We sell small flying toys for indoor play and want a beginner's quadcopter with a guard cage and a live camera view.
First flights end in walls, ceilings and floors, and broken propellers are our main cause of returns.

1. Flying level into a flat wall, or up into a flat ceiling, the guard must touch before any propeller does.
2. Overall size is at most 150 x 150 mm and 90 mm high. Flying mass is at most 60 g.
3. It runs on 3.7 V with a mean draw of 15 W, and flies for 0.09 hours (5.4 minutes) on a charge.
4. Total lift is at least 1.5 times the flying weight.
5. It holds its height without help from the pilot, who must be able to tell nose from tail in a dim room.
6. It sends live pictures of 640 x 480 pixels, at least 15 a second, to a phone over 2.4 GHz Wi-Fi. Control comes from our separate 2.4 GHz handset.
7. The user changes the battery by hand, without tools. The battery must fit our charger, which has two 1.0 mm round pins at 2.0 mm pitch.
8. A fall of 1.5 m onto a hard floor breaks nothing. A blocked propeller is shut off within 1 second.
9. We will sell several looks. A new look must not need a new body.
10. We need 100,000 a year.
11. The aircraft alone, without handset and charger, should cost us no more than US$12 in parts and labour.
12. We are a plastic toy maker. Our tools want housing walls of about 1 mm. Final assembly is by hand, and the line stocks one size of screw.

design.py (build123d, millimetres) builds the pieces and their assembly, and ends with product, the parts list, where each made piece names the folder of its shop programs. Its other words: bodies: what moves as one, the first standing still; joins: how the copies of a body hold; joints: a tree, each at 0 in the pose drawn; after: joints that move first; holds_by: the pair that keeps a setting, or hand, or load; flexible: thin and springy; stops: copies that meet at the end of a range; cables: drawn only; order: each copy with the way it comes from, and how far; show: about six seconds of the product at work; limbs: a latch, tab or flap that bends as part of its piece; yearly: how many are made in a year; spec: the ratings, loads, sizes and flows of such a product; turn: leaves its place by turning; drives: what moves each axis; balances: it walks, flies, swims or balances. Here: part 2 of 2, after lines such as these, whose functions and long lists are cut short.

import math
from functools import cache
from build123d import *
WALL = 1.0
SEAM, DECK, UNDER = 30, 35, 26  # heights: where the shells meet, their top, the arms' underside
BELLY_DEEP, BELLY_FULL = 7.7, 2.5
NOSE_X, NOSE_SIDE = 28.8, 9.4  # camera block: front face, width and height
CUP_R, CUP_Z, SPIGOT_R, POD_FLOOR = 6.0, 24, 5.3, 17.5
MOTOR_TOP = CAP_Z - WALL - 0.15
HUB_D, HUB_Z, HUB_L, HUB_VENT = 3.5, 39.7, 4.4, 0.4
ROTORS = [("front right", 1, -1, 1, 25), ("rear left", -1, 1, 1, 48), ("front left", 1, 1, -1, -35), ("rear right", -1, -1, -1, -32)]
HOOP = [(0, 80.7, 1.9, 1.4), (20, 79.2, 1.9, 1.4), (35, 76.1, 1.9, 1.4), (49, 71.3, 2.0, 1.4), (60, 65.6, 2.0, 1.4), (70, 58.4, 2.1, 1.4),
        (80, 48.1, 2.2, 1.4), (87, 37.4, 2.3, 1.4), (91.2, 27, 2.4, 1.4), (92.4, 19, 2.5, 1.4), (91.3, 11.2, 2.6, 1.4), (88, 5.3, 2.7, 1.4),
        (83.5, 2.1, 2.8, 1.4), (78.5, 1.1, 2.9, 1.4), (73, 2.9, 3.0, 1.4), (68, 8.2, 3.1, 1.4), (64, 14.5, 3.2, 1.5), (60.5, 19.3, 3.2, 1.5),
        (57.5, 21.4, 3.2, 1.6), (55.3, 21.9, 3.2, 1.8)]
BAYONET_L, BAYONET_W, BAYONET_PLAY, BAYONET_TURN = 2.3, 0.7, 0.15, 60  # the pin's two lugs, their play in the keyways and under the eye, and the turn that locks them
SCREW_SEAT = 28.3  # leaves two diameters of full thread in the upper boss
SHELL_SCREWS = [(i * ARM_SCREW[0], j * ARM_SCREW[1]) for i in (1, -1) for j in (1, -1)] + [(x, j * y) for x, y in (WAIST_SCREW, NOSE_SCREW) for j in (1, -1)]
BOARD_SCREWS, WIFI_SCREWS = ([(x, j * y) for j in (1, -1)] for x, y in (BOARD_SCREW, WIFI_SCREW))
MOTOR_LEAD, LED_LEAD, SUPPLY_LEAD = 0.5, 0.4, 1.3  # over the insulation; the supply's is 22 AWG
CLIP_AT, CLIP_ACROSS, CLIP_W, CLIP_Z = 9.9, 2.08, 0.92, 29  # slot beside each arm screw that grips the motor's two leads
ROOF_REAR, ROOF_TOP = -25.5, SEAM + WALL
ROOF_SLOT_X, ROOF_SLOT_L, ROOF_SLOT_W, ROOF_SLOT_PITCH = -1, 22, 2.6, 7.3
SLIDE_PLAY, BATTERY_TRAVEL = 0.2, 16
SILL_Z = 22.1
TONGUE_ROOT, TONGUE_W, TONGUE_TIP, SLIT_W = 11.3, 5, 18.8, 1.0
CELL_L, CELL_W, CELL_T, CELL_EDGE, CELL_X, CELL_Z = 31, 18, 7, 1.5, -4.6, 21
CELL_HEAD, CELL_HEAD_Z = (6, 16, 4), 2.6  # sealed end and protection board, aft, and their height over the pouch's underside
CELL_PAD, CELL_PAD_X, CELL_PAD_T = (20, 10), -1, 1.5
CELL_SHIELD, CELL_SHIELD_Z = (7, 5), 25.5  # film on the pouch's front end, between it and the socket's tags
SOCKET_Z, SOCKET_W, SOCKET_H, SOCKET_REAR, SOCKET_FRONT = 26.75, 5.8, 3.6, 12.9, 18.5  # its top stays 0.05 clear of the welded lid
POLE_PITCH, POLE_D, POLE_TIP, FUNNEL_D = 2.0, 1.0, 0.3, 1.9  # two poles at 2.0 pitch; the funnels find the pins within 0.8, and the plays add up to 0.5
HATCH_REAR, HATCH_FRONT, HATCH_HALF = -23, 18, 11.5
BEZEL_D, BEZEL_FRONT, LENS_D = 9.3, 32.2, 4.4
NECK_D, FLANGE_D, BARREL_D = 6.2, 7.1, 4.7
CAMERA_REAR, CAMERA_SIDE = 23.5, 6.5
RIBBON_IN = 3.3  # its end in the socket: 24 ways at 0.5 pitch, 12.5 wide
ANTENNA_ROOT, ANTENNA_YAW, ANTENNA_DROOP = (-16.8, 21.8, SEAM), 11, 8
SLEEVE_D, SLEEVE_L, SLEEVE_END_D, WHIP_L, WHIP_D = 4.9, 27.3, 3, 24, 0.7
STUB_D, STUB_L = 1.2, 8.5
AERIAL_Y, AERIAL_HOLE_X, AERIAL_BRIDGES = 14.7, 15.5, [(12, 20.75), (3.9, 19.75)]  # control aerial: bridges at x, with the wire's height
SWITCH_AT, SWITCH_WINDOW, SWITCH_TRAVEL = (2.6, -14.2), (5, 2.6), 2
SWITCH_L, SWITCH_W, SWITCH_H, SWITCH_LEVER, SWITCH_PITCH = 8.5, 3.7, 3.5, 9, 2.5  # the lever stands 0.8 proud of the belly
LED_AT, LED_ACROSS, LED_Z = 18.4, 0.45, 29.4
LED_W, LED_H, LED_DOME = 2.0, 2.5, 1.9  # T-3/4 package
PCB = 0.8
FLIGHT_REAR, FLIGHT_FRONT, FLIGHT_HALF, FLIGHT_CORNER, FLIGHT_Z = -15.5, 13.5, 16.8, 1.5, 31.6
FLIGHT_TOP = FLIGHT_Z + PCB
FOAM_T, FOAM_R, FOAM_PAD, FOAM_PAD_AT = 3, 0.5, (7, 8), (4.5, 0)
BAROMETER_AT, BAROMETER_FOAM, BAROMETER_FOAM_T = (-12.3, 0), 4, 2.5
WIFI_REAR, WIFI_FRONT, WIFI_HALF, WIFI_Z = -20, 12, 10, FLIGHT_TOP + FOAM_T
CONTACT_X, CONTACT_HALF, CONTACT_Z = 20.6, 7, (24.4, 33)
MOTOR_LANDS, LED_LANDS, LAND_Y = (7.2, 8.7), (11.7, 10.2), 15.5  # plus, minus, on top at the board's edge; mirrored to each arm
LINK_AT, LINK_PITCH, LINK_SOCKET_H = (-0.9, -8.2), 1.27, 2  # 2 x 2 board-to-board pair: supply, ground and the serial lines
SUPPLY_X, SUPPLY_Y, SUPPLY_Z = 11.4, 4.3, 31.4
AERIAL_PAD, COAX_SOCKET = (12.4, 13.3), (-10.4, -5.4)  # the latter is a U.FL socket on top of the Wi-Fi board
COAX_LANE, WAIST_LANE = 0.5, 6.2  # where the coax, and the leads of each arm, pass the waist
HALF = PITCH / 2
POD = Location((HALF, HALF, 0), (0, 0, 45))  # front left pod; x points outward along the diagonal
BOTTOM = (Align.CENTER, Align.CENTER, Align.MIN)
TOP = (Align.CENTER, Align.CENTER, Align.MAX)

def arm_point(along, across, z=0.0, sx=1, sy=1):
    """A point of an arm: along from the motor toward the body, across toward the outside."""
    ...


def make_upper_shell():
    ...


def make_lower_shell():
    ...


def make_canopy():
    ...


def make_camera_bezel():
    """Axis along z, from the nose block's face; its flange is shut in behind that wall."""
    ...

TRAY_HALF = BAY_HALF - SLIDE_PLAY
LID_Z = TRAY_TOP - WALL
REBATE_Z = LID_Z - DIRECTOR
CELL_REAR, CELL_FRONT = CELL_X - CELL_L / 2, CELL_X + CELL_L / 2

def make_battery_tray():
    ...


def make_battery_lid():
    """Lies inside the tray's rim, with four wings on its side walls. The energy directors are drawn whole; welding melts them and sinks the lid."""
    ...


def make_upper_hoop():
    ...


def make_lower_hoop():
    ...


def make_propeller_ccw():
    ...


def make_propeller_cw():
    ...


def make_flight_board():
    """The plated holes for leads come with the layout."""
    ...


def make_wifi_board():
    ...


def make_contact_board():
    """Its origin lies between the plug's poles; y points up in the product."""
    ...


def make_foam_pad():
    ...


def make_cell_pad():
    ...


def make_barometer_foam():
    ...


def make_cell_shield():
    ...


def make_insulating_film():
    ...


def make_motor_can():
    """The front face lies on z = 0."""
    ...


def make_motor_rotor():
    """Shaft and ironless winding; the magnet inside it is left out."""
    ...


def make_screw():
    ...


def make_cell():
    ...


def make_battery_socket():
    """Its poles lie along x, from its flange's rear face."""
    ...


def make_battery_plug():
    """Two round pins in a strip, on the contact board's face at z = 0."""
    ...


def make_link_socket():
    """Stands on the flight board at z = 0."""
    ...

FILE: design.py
def make_link_header():
    """Hangs under the Wi-Fi board, from z = 0."""
    with BuildPart() as header:
        with GridLocations(LINK_PITCH, LINK_PITCH, 2, 2):
            Cylinder(0.2, FOAM_T - 0.4, align=TOP)
        chamfer(header.edges().group_by(Axis.Z)[0], 0.12)
        Box(3, 2 * LINK_PITCH, FOAM_T - LINK_SOCKET_H - 0.1, align=TOP)
        with GridLocations(0, LINK_PITCH, 1, 2):  # solder feet
            Box(4.5, 0.4, 0.15, align=TOP)
    return header.part


def make_camera_module():
    """Axis along z, from the sensor board's back."""
    with BuildPart() as camera:
        Box(CAMERA_SIDE, CAMERA_SIDE, 3.1, align=BOTTOM)
        Cylinder(BARREL_D / 2 - 0.04, BEZEL_FRONT - WALL - CAMERA_REAR, align=BOTTOM)
        with Locations((0, 0, BEZEL_FRONT - WALL - CAMERA_REAR)):
            Hole(1.2, 0.6)
    return camera.part


def make_camera_lens():
    with BuildPart() as lens:
        Cylinder(1.2, 0.6, align=BOTTOM)
        fillet(lens.edges().group_by(Axis.Z)[-1], 0.4)
    return lens.part


def make_camera_ribbon():
    top, socket, end = SEAM + CAMERA_SIDE / 2, WIFI_Z + PCB + 0.8, WIFI_FRONT - RIBBON_IN
    with BuildPart() as ribbon:
        with BuildSketch(Plane.XZ):
            with BuildLine():
                FilletPolyline((CAMERA_REAR - 0.08, SEAM - 2), (CAMERA_REAR - 0.08, top + 0.3), (HATCH_FRONT - 1.3, top + 0.3), (WIFI_FRONT + 2.5, socket), (end, socket), radius=0.9)
                offset(amount=0.08, side=Side.BOTH)
            make_face()
        extrude(amount=7, both=True)
        with BuildSketch(Plane.XY.offset(SEAM - 3)):
            Polygon((end, -6.25), (WIFI_FRONT + 2, -6.25), (WIFI_FRONT + 4, -3), (CAMERA_REAR + 1, -3), (CAMERA_REAR + 1, 3), (WIFI_FRONT + 4, 3), (WIFI_FRONT + 2, 6.25), (end, 6.25), align=None)
        extrude(amount=15, mode=Mode.INTERSECT)
    return ribbon.part


ANTENNA_TILT = Rot(0, 0, 180 - ANTENNA_YAW) * Rot(0, ANTENNA_DROOP, 0)


def make_antenna_sleeve():
    """Sleeve dipole in heat-shrink, with the stub of coax that passes the seam."""
    with BuildPart() as sleeve:
        with BuildSketch():
            end, body = SLEEVE_END_D / 2, SLEEVE_D / 2
            Polygon((0, 0), (SLEEVE_L, 0), (SLEEVE_L, end), (SLEEVE_L - 2.5, end), (SLEEVE_L - 5.5, body), (4.2, body), (2, end), (0, end - 0.4), align=None)
        revolve(axis=Axis.X)
    with BuildPart() as antenna:
        add(ANTENNA_TILT * sleeve.part)
        with BuildSketch(Plane.YZ.offset(-0.5)):
            Circle(STUB_D / 2)
        extrude(amount=STUB_L + 0.5)
    return antenna.part


def make_antenna_whip():
    """Along x from the sleeve's end."""
    with BuildPart() as whip:
        with BuildLine() as path:
            TangentArc((0, 0, 0), (WHIP_L - 1.3, -7.3, -2), tangent=(1, -0.2, 0.05))
        with BuildSketch(Plane.YZ):
            Circle(WHIP_D / 2)
        sweep(path=path.line)
    return whip.part


def make_switch_body():
    """Seats on the board at z = 0."""
    with BuildPart() as body:
        Box(SWITCH_L, SWITCH_W, SWITCH_H, align=BOTTOM)
        with Locations((0, 0, SWITCH_H)):
            Box(1.7 + SWITCH_TRAVEL, 1.7, 2, mode=Mode.SUBTRACT)
        with GridLocations(SWITCH_PITCH, 0, 3, 1):
            Box(0.6, 0.4, PCB + 0.8, align=TOP)
    return body.part


def make_switch_lever():
    with BuildPart() as lever:
        with Locations((-SWITCH_TRAVEL / 2, 0, SWITCH_H - 0.95)):
            Box(1.5, 1.5, SWITCH_LEVER + 0.95, align=BOTTOM)
    return lever.part


def make_led():
    """Shines along +z."""
    with BuildPart() as led:
        Box(LED_H, LED_W, 1.4)
        Cylinder(LED_DOME / 2, 2, align=BOTTOM)
        fillet(led.edges().group_by(Axis.Z)[-1], 0.8)
    return led.part


# ======== Wiring ========

UP, AFT, AHEAD = Vector(0, 0, 1), Vector(-1, 0, 0), Vector(1, 0, 0)


def lead(d, finish, way, sx=1, sy=1, body="airframe"):
    """A wire through (point, direction) pairs, mirrored to the side that sx and sy name."""
    side = lambda v: [round(c, 3) for c in (sx * v.X, sy * v.Y, v.Z)]
    return {"d": d, "finish": finish, "through": [[body, side(Vector(p)), side(Vector(v).normalized())] for p, v in way]}


def motor_way(k):
    """From the brush cap up the pod's channel, through the slot beside the arm's screw and the waist, and over the flight board's edge to its land."""
    pod = lambda r, z: (POD * Pos(-r, 0.3 - 0.6 * k, z)).position
    arm = lambda along, across, z=0.0: arm_point(along, across, z) - arm_point(0, 0)
    inward, x, lane = Vector(-1, -1, 0), MOTOR_LANDS[k], WAIST_LANE + 0.6 * k
    across, z, top = CLIP_ACROSS + (CLIP_W / 2 - 0.24) * (1 - 2 * k), CLIP_Z + MOTOR_LEAD / 2 + 0.03, FLIGHT_TOP + MOTOR_LEAD / 2 + 0.02
    return [(pod(1.4, POD_FLOOR + 1), inward), (pod(3, POD_FLOOR + 0.82), inward), (pod(4.7, POD_FLOOR + 2.5), UP), (pod(4.7, UNDER - 0.6), UP),
            (arm_point(4.4 + 0.4 * k, -0.3 - 0.4 * k, z - 1), arm(0.3, 0.75, 0.6)), (arm_point(7.6, across, z), arm(1, 0)), (arm_point(CLIP_AT + 2.4, across, z), arm(1, 0)),
            (arm_point(LED_AT + 1, across - 0.08, z + 0.12), arm(1, 0)), ((9.4 + 0.3 * k, 26.4 - 0.5 * k, z), (-1, -0.6, 0)), ((lane, 21.5, z - 0.15), (0, -1, 0)),
            ((x - 0.2 - 0.3 * k, FLIGHT_HALF, top), (0.25 + 0.2 * k, -1, 0)), ((x, LAND_Y, top), (0.1, -1, 0))]


def led_way(k):
    x, inward, top = LED_LANDS[k], arm_point(1, 0) - arm_point(0, 0), FLIGHT_TOP + LED_LEAD / 2 + 0.02
    return [(arm_point(LED_AT + 0.7, LED_ACROSS - 0.4 + 0.8 * k, LED_Z), inward), ((10.9 - 0.3 * k, 25.1 + 0.4 * k, UNDER + 2.6), (-1, -0.6, -0.1)),
            ((WAIST_LANE + 1.7 - 0.5 * k, 21.5, UNDER + 2.8), (0, -1, 0.2)), ((x - 0.9 + 0.2 * k, FLIGHT_HALF, top), (0.75 - 0.2 * k, -1, 0)), ((x, LAND_Y, top), (0.65 - 0.15 * k, -1, 0))]


def cell_way():
    """From the protection board forward in the corner between pouch, wall and lid, to the socket's tag."""
    y, z, x = TRAY_HALF - WALL - SUPPLY_LEAD / 2 - 0.04, REBATE_Z - 0.02 - SUPPLY_LEAD / 2, SOCKET_REAR - SUPPLY_LEAD / 2 - 0.03
    return [((CELL_REAR - CELL_HEAD[0] + 1, CELL_HEAD[1] / 2, z - 1), (1, 0.4, 0.35)), ((CELL_REAR + 1, y, z), AHEAD), ((x - 3.9, y, z), AHEAD),
            ((x, y - 3.9, z), (0, -1, 0)), ((x, POLE_PITCH / 2, SOCKET_Z + 0.5), (0, -1, -0.3))]


def coax_way():
    """Over the flight board, up between the Wi-Fi board and the hatch's edge, and across to its plug."""
    gap, (x, y), z = (WIFI_HALF + HATCH_HALF) / 2, COAX_SOCKET, WIFI_Z + PCB + 1.8
    return [((ANTENNA_ROOT[0] + STUB_L, ANTENNA_ROOT[1], SEAM), AHEAD), ((-2.5, 20.2, SEAM + 2), (1, -0.7, 0.45)), ((COAX_LANE, FLIGHT_HALF - 1, FLIGHT_TOP + 0.8), (0, -1, 0)),
            ((-2.8, gap + 0.1, DECK - 1.2), (-1, -0.15, 0.45)), ((-6.4, gap - 0.1, z - 1.5), (-1, -0.15, 0.7)), ((x, 6, z), (0, -1, 0)), ((x, y + 1.5, z), (0, -1, 0))]


def aerial_way():
    """Out through the belly and aft under its two bridges."""
    (x1, z1), (x2, z2) = AERIAL_BRIDGES
    return [((*AERIAL_PAD, FLIGHT_TOP), -UP), ((*AERIAL_PAD, SEAM), -UP), ((AERIAL_HOLE_X, AERIAL_Y, UNDER - 2), -UP), ((AERIAL_HOLE_X, AERIAL_Y, z1 + 1.6), -UP),
            ((x1 + 1.8, AERIAL_Y, z1 - 0.05), AFT), ((x1 - 1.5, AERIAL_Y, z1 - 0.1), AFT), ((x2 + 1.5, AERIAL_Y, z2), AFT), ((x2 - 3.4, AERIAL_Y, z2), AFT)]


if __name__ == "__main__":
    can, rotor, screw, led = make_motor_can(), make_motor_rotor(), make_screw(), make_led()
    ccw, cw = make_propeller_ccw(), make_propeller_cw()
    motor_at = [Location((sx * HALF, sy * HALF, MOTOR_TOP)) for _, sx, sy, _, _ in ROTORS]
    hub_at = [Location((sx * HALF, sy * HALF, HUB_Z), (0, 0, angle)) for _, sx, sy, _, angle in ROTORS]
    led_at = [Plane(arm_point(LED_AT, LED_ACROSS, LED_Z, sx, sy), x_dir=UP, z_dir=arm_point(0, 0, 0, sx, sy) - arm_point(1, 0, 0, sx, sy)).location for _, sx, sy, _, _ in ROTORS]
    forward = lambda x: Location((x, 0, SEAM), (0, 90, 0))
    contact_at = Plane((CONTACT_X + PCB, 0, SOCKET_Z), x_dir=(0, -1, 0), z_dir=(-1, 0, 0)).location
    switch_at = Location((*SWITCH_AT, FLIGHT_Z), (180, 0, 0))
    assembly = Compound(children=[
        Location((0, 0, 0)) * make_lower_shell(),  # Lower shell-1
        Location((0, 0, 0)) * make_upper_shell(),  # Upper shell-1
        Location((0, 0, 0)) * make_canopy(),  # Canopy-1
        forward(NOSE_X) * make_camera_bezel(),  # Camera bezel-1
        Location((0, 0, 0), (0, 0, 45)) * make_upper_hoop(),  # Upper hoop-1
        Location((0, 0, 0), (0, 0, -45)) * make_lower_hoop(),  # Lower hoop-1
        *[place * ccw for place in hub_at[:2]],  # Propeller CCW
        *[place * cw for place in hub_at[2:]],  # Propeller CW
        *[place * can for place in motor_at[:2]],  # Motor CCW can
        *[place * can for place in motor_at[2:]],  # Motor CW can
        *[place * rotor for place in motor_at[:2]],  # Motor CCW rotor
        *[place * rotor for place in motor_at[2:]],  # Motor CW rotor
        *[Location((x, y, SCREW_SEAT), (180, 0, 0)) * screw for x, y in SHELL_SCREWS],  # Screw
        *[Location((x, y, FLIGHT_TOP)) * screw for x, y in BOARD_SCREWS],  # Screw
        *[Location((x, y, WIFI_Z + PCB)) * screw for x, y in WIFI_SCREWS],  # Screw
        Location((0, 0, 0)) * make_battery_tray(),  # Battery tray-1
        Location((0, 0, 0)) * make_battery_lid(),  # Battery lid-1
        Location((CELL_PAD_X, 0, CELL_Z - CELL_PAD_T)) * make_cell_pad(),  # Cell pad-1
        Location((CELL_X, 0, CELL_Z)) * make_cell(),  # Battery cell-1
        Plane((CELL_FRONT, 0, CELL_SHIELD_Z), x_dir=(0, 1, 0), z_dir=AHEAD).location * make_cell_shield(),  # Cell shield-1
        Location((SOCKET_REAR, 0, SOCKET_Z)) * make_battery_socket(),  # Battery socket-1
        contact_at * make_contact_board(),  # Contact board-1
        contact_at * Pos(0, 0, PCB) * make_battery_plug(),  # Battery plug-1
        Location((ROOF_SLOT_X + 0.4, 0, ROOF_TOP)) * make_insulating_film(),  # Insulating film-1
        Location((0, 0, FLIGHT_Z)) * make_flight_board(),  # Flight board-1
        switch_at * make_switch_body(),  # Power switch body-1
        switch_at * make_switch_lever(),  # Power switch lever-1
        Location((*BAROMETER_AT, WIFI_Z - BAROMETER_FOAM_T)) * make_barometer_foam(),  # Barometer foam-1
        Location((*FOAM_PAD_AT, FLIGHT_TOP)) * make_foam_pad(),  # Foam pad-1
        Location((*LINK_AT, FLIGHT_TOP)) * make_link_socket(),  # Link socket-1
        Location((*LINK_AT, WIFI_Z)) * make_link_header(),  # Link header-1
        Location((0, 0, WIFI_Z)) * make_wifi_board(),  # Wi-Fi board-1
        forward(CAMERA_REAR) * make_camera_module(),  # Camera module-1
        forward(BEZEL_FRONT - WALL - 0.6) * make_camera_lens(),  # Camera lens-1
        Location((0, 0, 0)) * make_camera_ribbon(),  # Camera ribbon-1
        Location(ANTENNA_ROOT) * make_antenna_sleeve(),  # Antenna sleeve-1
        Location(ANTENNA_ROOT) * ANTENNA_TILT * Pos(SLEEVE_L, 0, 0) * make_antenna_whip(),  # Antenna whip-1
        *[place * led for place in led_at[::2]],  # Front LED
        *[place * led for place in led_at[1::2]],  # Rear LED
    ])

WHITE, IVORY = "#f2f2f4 plastic", "#eeece2 plastic"
MOTOR = "coreless motor 7 x 20, shaft 1, 3.7 V, 45000 rpm"
CAMERA = "camera module with JPEG encoder (OV3660, run at 640 x 480), lens and 24-way ribbon, 2.8 V and 1.5 V"
ANTENNA = "Wi-Fi sleeve dipole antenna 2.4 GHz on coax, with U.FL plug"
SWITCH = "slide switch SPDT, 8.5 x 3.7, 2 mm travel, lever 9, 0.5 A"
DRIVES = [(name, "CCW" if hand > 0 else "CW", k % 2 + 1) for k, (name, _, _, hand, _) in enumerate(ROTORS)]
LEDS = ["Front LED-1", "Front LED-2", "Rear LED-1", "Rear LED-2"]
FROM_ABOVE, FROM_BELOW = {"from": [0, 0, 1], "travel": 30}, {"from": [0, 0, -1], "travel": 30}
LATCH_LIFT = 10.5
product = {
    "name": "Mini caged FPV quadcopter, toy drone",
    "yearly": 100000,
    "pieces": {
        "Lower shell": {"folder": "lower_shell", "material": "ABS", "finish": WHITE},
        "Upper shell": {"folder": "upper_shell", "material": "ABS", "finish": WHITE},
        "Canopy": {"folder": "canopy", "material": "ABS", "finish": WHITE},
        "Camera bezel": {"folder": "camera_bezel", "material": "ABS", "finish": WHITE},
        "Upper hoop": {"folder": "upper_hoop", "material": "PP", "finish": WHITE},
        "Lower hoop": {"folder": "lower_hoop", "material": "PP", "finish": WHITE},
        "Propeller CCW": {"folder": "propeller_ccw", "material": "PA6", "finish": IVORY},
        "Propeller CW": {"folder": "propeller_cw", "material": "PA6", "finish": IVORY},
        "Battery tray": {"folder": "battery_tray", "material": "ABS", "finish": WHITE},
        "Battery lid": {"folder": "battery_lid", "material": "ABS", "finish": WHITE},
        "Flight board": {"folder": "flight_board", "material": "FR4", "finish": "green"},
        "Wi-Fi board": {"folder": "wifi_board", "material": "FR4", "finish": "green"},
        "Contact board": {"folder": "contact_board", "material": "FR4", "finish": "green"},
        "Insulating film": {"folder": "insulating_film", "material": "PET", "finish": "clear"},
        "Cell shield": {"folder": "cell_shield", "material": "PET", "finish": "clear"},
        "Foam pad": {"folder": "foam_pad", "material": "foam", "finish": "white foam"},
        "Cell pad": {"folder": "cell_pad", "material": "foam", "finish": "white foam"},
        "Barometer foam": {"folder": "barometer_foam", "material": "foam", "finish": "black foam"},
        "Motor CCW can": {"bought": MOTOR + ", black and white leads", "material": "steel, nickel plated", "finish": "nickel", "grams": 2.7},
        "Motor CCW rotor": {"bought": MOTOR + ", black and white leads", "material": "stainless steel", "finish": "steel", "grams": 0.6},
        "Motor CW can": {"bought": MOTOR + ", red and blue leads", "material": "steel, nickel plated", "finish": "nickel", "grams": 2.7},
        "Motor CW rotor": {"bought": MOTOR + ", red and blue leads", "material": "stainless steel", "finish": "steel", "grams": 0.6},
        "Screw": {"bought": "TAPPING 1.4x5", "finish": "blackened steel"},
        "Battery cell": {"bought": "lithium polymer pouch cell 701835, 3.7 V, 0.38 Ah, 30 C, with protection board, 15 A trip", "material": "foil pouch, lithium polymer", "finish": "silver foil", "grams": 9.9},
        "Battery socket": {"bought": "battery socket for 1.0 round pins (BT2.0 contacts), 2 poles, 2.0 pitch, 9 A lasting, 15 A peak", "material": "PA6", "finish": "#e8e2d0 plastic", "grams": 0.2},
        "Battery plug": {"bought": "battery header, 1.0 round pins (BT2.0 contacts), 2 poles, 2.0 pitch, 9 A lasting, 15 A peak", "material": "brass, gilt", "finish": "gold", "grams": 0.13},

        "Link socket": {"bought": "board socket 2 x 2, 1.27 pitch, 2.0 high, surface mount, 1 A", "material": "PA6", "finish": "black plastic", "grams": 0.04},
        "Link header": {"bought": "pin header 2 x 2, 1.27 pitch, surface mount, 1 A", "material": "brass in PA6", "finish": "black plastic", "grams": 0.03},
        "Power switch body": {"bought": SWITCH, "material": "zinc steel", "finish": "blackened steel", "grams": 0.24},
        "Power switch lever": {"bought": SWITCH, "material": "pom", "finish": "black plastic", "grams": 0.04},
        "Camera module": {"bought": CAMERA, "material": "PC", "finish": "black plastic", "grams": 0.4},
        "Camera lens": {"bought": CAMERA, "material": "glass", "finish": "#401414 plastic", "grams": 0.02},
        "Camera ribbon": {"bought": CAMERA, "material": "polyimide", "finish": "#b8731c plastic", "grams": 0.05, "flexible": True},
        "Antenna sleeve": {"bought": ANTENNA, "material": "brass tube in heat-shrink", "finish": "black rubber", "grams": 0.9},
        "Antenna whip": {"bought": ANTENNA, "material": "copper wire in PTFE", "finish": "#dcdcdc plastic", "grams": 0.03, "flexible": True},
        "Front LED": {"bought": "LED 1.9 mm T-3/4, blue, 20 mA, on leads", "material": "epoxy", "finish": "clear", "grams": 0.05},
        "Rear LED": {"bought": "LED 1.9 mm T-3/4, red, 20 mA, on leads", "material": "epoxy", "finish": "red plastic", "grams": 0.05},
    },
    "bodies": {
        "airframe": ["Lower shell-1"],
        **{f"{name} rotor": [f"Motor {tag} rotor-{n}", f"Propeller {tag}-{n}"] for name, tag, n in DRIVES},
        "battery": ["Battery tray-1", "Battery lid-1", "Cell pad-1", "Battery cell-1", "Cell shield-1", "Battery socket-1"],
        "switch lever": ["Power switch lever-1"],
    },
    # On the films and the foams, "glue" is their adhesive coat
    "joins": [
        *[[f"Motor {tag} can-{n}", "Lower shell-1", "press"] for _, tag, n in DRIVES],
        *[[f"Propeller {tag}-{n}", f"Motor {tag} rotor-{n}", "press"] for _, tag, n in DRIVES],
        ["Upper hoop-1", "Lower shell-1", "snap"], ["Lower hoop-1", "Lower shell-1", "snap"], ["Upper hoop-1", "Lower hoop-1", "press"],
        ["Canopy-1", "Upper shell-1", "snap"],
        ["Battery lid-1", "Battery tray-1", "weld"], ["Cell pad-1", "Battery tray-1", "glue"], ["Battery cell-1", "Cell pad-1", "glue"], ["Cell shield-1", "Battery cell-1", "glue"],
        ["Battery plug-1", "Contact board-1", "solder"], ["Power switch body-1", "Flight board-1", "solder"],
        ["Link socket-1", "Flight board-1", "solder"], ["Link header-1", "Wi-Fi board-1", "solder"],
        ["Insulating film-1", "Lower shell-1", "glue"], ["Barometer foam-1", "Wi-Fi board-1", "glue"],
        ["Foam pad-1", "Flight board-1", "glue"], ["Wi-Fi board-1", "Foam pad-1", "glue"],
        ["Camera module-1", "Camera bezel-1", "glue"], ["Camera ribbon-1", "Camera module-1", "glue"], ["Antenna sleeve-1", "Lower shell-1", "glue"],
        *[[copy, "Lower shell-1", "glue"] for copy in LEDS],
    ],
    "joints": [
        *[{"name": name, "type": "hinge", "on": "airframe", "moves": f"{name} rotor", "at": [sx * HALF, sy * HALF, MOTOR_TOP], "axis": [0, 0, hand]} for name, sx, sy, hand, _ in ROTORS],
        {"name": "battery slide", "type": "slide", "on": "airframe", "moves": "battery", "at": [0, 0, LID_Z], "axis": [-1, 0, 0], "range": [0, BATTERY_TRAVEL],
         "after": {"latch": LATCH_LIFT}, "holds_by": ["Battery tray-1", "Lower shell-1"]},
        {"name": "power", "type": "slide", "on": "airframe", "moves": "switch lever", "at": [*SWITCH_AT, FLIGHT_Z - SWITCH_H], "axis": [1, 0, 0], "range": [0, SWITCH_TRAVEL],
         "holds_by": ["Power switch lever-1", "Power switch body-1"]},
    ],
    "limbs": [{"name": "latch", "of": "Battery tray-1", "box": [[TONGUE_ROOT + 0.5, -TONGUE_W / 2 - 0.3, 17], [TONGUE_TIP + 0.5, TONGUE_W / 2 + 0.3, SILL_Z + 2]],
               "at": [TONGUE_ROOT + 0.5, 0, UNDER - BELLY_DEEP + 0.9], "axis": [0, -1, 0], "range": [0, LATCH_LIFT]}],
    "stops": [{"joint": "battery slide", "at": 0, "between": ["Battery tray-1", "Lower shell-1"]},
              {"joint": "battery slide", "at": BATTERY_TRAVEL, "between": ["Battery tray-1", "Lower shell-1"]}],
    # Direct drive: 0.9 mN m and 1.3 A turn the cambered blades at 26,000 rpm and lift 21 g a rotor; it hovers at 20,500 rpm, and reaches 27,000 at 3.3 V
    # The peak, at the current limit of 2.4 A, is for speeding up
    "drives": [{"joint": name, "by": [f"Motor {tag} can-{n}", f"Motor {tag} rotor-{n}"], "rated": 0.0009, "peak": 0.0018, "speed": 162000, "brake": False} for name, tag, n in DRIVES],
    "balances": True,  # it flies
    # Rails
    #   VBAT 3.7 V, 4 A mean, 5.7 A climbing, 10.1 A peak (4 x 2.4 and VSW): cell (11.4 A), socket and plug (15 A peak), contact board, 22 AWG leads, flight board J1
    #   VSW 3.7 V, 0.45 A: VBAT through the reverse guard Q5 and the power switch; feeds U5 and the Wi-Fi board (link J10)
    #   3.0 V, 40 mA: U5 on the flight board; controller, gyro, barometer and radio, all on that board, which work down to 2.4 V
    #   3.3 V, 0.3 A: regulator U5 on the Wi-Fi board, behind the step-up U2, which holds 3.66 V down to 2.0 V on VSW; the Wi-Fi chip
    #   2.8 V, 30 mA, and 1.5 V, 50 mA: regulators on the Wi-Fi board; the camera, through the ribbon. Its JPEG frames of 25 kB take 4 Mbit/s at 20 a second
    # Motors, 1.3 A each: low-side MOSFETs Q1 to Q4 (5.7 A), a pair of 0.5 mm leads from J2 to J5. No brakes or encoders
    #   The controller reads each motor's shunt (R23 to R26; 48 mV, or 65 counts, at 2.4 A), holds it to that current, and stops all four when one stays at that limit for 0.3 s (a blocked rotor)
    # Lights, 5 mA each: VBAT, switched by Q6, a pair of leads from J6 to J9. Stop: with the switch off, gate pull-downs hold all four motors off
    "cables": [
        *[lead(MOTOR_LEAD, colour + " pvc", motor_way(k), sx, sy) for _, sx, sy, hand, _ in ROTORS for k, colour in enumerate(("white", "black") if hand > 0 else ("red", "blue"))],
        *[lead(LED_LEAD, colour + " pvc", led_way(k), sx, sy) for _, sx, sy, _, _ in ROTORS for k, colour in enumerate(("red", "black"))],
        *[lead(SUPPLY_LEAD, colour + " silicone", [((CONTACT_X + PCB, SUPPLY_Y, SUPPLY_Z), AFT), ((CONTACT_X - 0.3, SUPPLY_Y, SUPPLY_Z), AFT),
                                                   *[((x, SUPPLY_Y, FLIGHT_TOP + SUPPLY_LEAD / 2 + 0.02), AFT) for x in (FLIGHT_FRONT + 0.5, SUPPLY_X)]], 1, sy) for colour, sy in (("red", -1), ("black", 1))],
        *[lead(SUPPLY_LEAD, colour + " silicone", cell_way(), 1, sy, "battery") for colour, sy in (("red", -1), ("black", 1))],
        lead(0.8, "grey pvc", coax_way()),
        lead(0.5, "white pvc", aerial_way()),
    ],
    # Motor leads are pressed into their slots; all leads are soldered from above once the flight board is screwed down; the Wi-Fi board, ribbon and coax plug in
    "order": [
        {"put": ["Lower shell-1"]},
        {"put": ["Insulating film-1"], **FROM_ABOVE},
        {"group": "contacts", "steps": [{"put": ["Contact board-1"]}, {"put": ["Battery plug-1"], "from": [-1, 0, 0], "travel": 10}]},
        {"put": ["@contacts"], **FROM_ABOVE},
        *[{"put": [f"Motor {tag} can-{n}", f"Motor {tag} rotor-{n}"], **FROM_ABOVE} for _, tag, n in DRIVES],
        {"put": LEDS, **FROM_ABOVE},
        {"group": "controller", "steps": [{"put": ["Flight board-1"]}, {"put": ["Power switch body-1", "Power switch lever-1"], **FROM_BELOW},
                                          {"put": ["Link socket-1"], **FROM_ABOVE}]},
        {"put": ["@controller"], **FROM_ABOVE},
        {"put": ["Screw-9", "Screw-10"], **FROM_ABOVE},
        {"group": "video", "steps": [{"put": ["Wi-Fi board-1"]}, {"put": ["Link header-1", "Barometer foam-1", "Foam pad-1"], **FROM_BELOW}]},
        {"put": ["@video"], **FROM_ABOVE},
        {"put": ["Screw-11", "Screw-12"], **FROM_ABOVE},
        {"group": "camera", "steps": [{"put": ["Camera module-1", "Camera lens-1", "Camera ribbon-1"]}, {"put": ["Camera bezel-1"], "from": [1, 0, 0], "travel": 10}]},
        {"put": ["@camera"], **FROM_ABOVE},
        {"put": ["Antenna sleeve-1", "Antenna whip-1"], **FROM_ABOVE},
        {"group": "top", "steps": [{"put": ["Upper shell-1"]}, {"put": ["Canopy-1"], **FROM_ABOVE}]},
        {"put": ["@top"], **FROM_ABOVE},
        {"put": [f"Screw-{n + 1}" for n in range(len(SHELL_SCREWS))], **FROM_BELOW},
        {"group": "cell", "steps": [{"put": ["Battery cell-1"]}, {"put": ["Cell shield-1"], "from": [1, 0, 0], "travel": 10}]},
        {"group": "cartridge", "steps": [{"put": ["Battery tray-1"]}, {"put": ["Cell pad-1"], **FROM_ABOVE}, {"put": ["@cell"], **FROM_ABOVE},
                                         {"put": ["Battery socket-1"], **FROM_ABOVE}, {"put": ["Battery lid-1"], **FROM_ABOVE}]},
        {"put": ["@cartridge"], "path": [[-BATTERY_TRAVEL + 0.2, 0, 0], [0, 0, -25]]},
        {"group": "cage", "steps": [{"put": ["Lower hoop-1"]}, {"put": ["Upper hoop-1"], "path": [[0, 0, 5], [0, 0, 80]],
                                                                "turn": {"at": [0, 0, HOOP[0][1]], "axis": [0, 0, -1], "angle": BAYONET_TURN}}]},
        {"put": ["@cage"], "path": [[0, 0, -9], [140, 0, 0]]},
        *[{"put": [f"Propeller {tag}-{n}"], "path": [[0, 0, 6], [90 * sx, 0, 0] if abs(angle) < 45 else [0, 90 * sy, 0]]} for (_, tag, n), (_, sx, sy, _, angle) in zip(DRIVES, ROTORS)],
    ],
    "show": [
        {"move": {"power": SWITCH_TRAVEL}, "seconds": 0.5},
        {"light": True, "seconds": 0.3},
        *[{"move": {name: 360 * n for (name, *_), n in zip(ROTORS, turns)}, "seconds": seconds, "steady": True}
          for turns, seconds in (((1, 1, 1, 1), 0.8), ((5, 5, 5, 5), 1.3), ((10, 10, 8, 8), 1.2), ((13, 15, 11, 13), 1.2), ((15, 17, 13, 15), 1))],
    ],
    "spec": {"grams": 50, "size": [136, 130, None], "volts": 3.7, "watts": 15, "run_hours": 0.09, "use": "toy"},
}
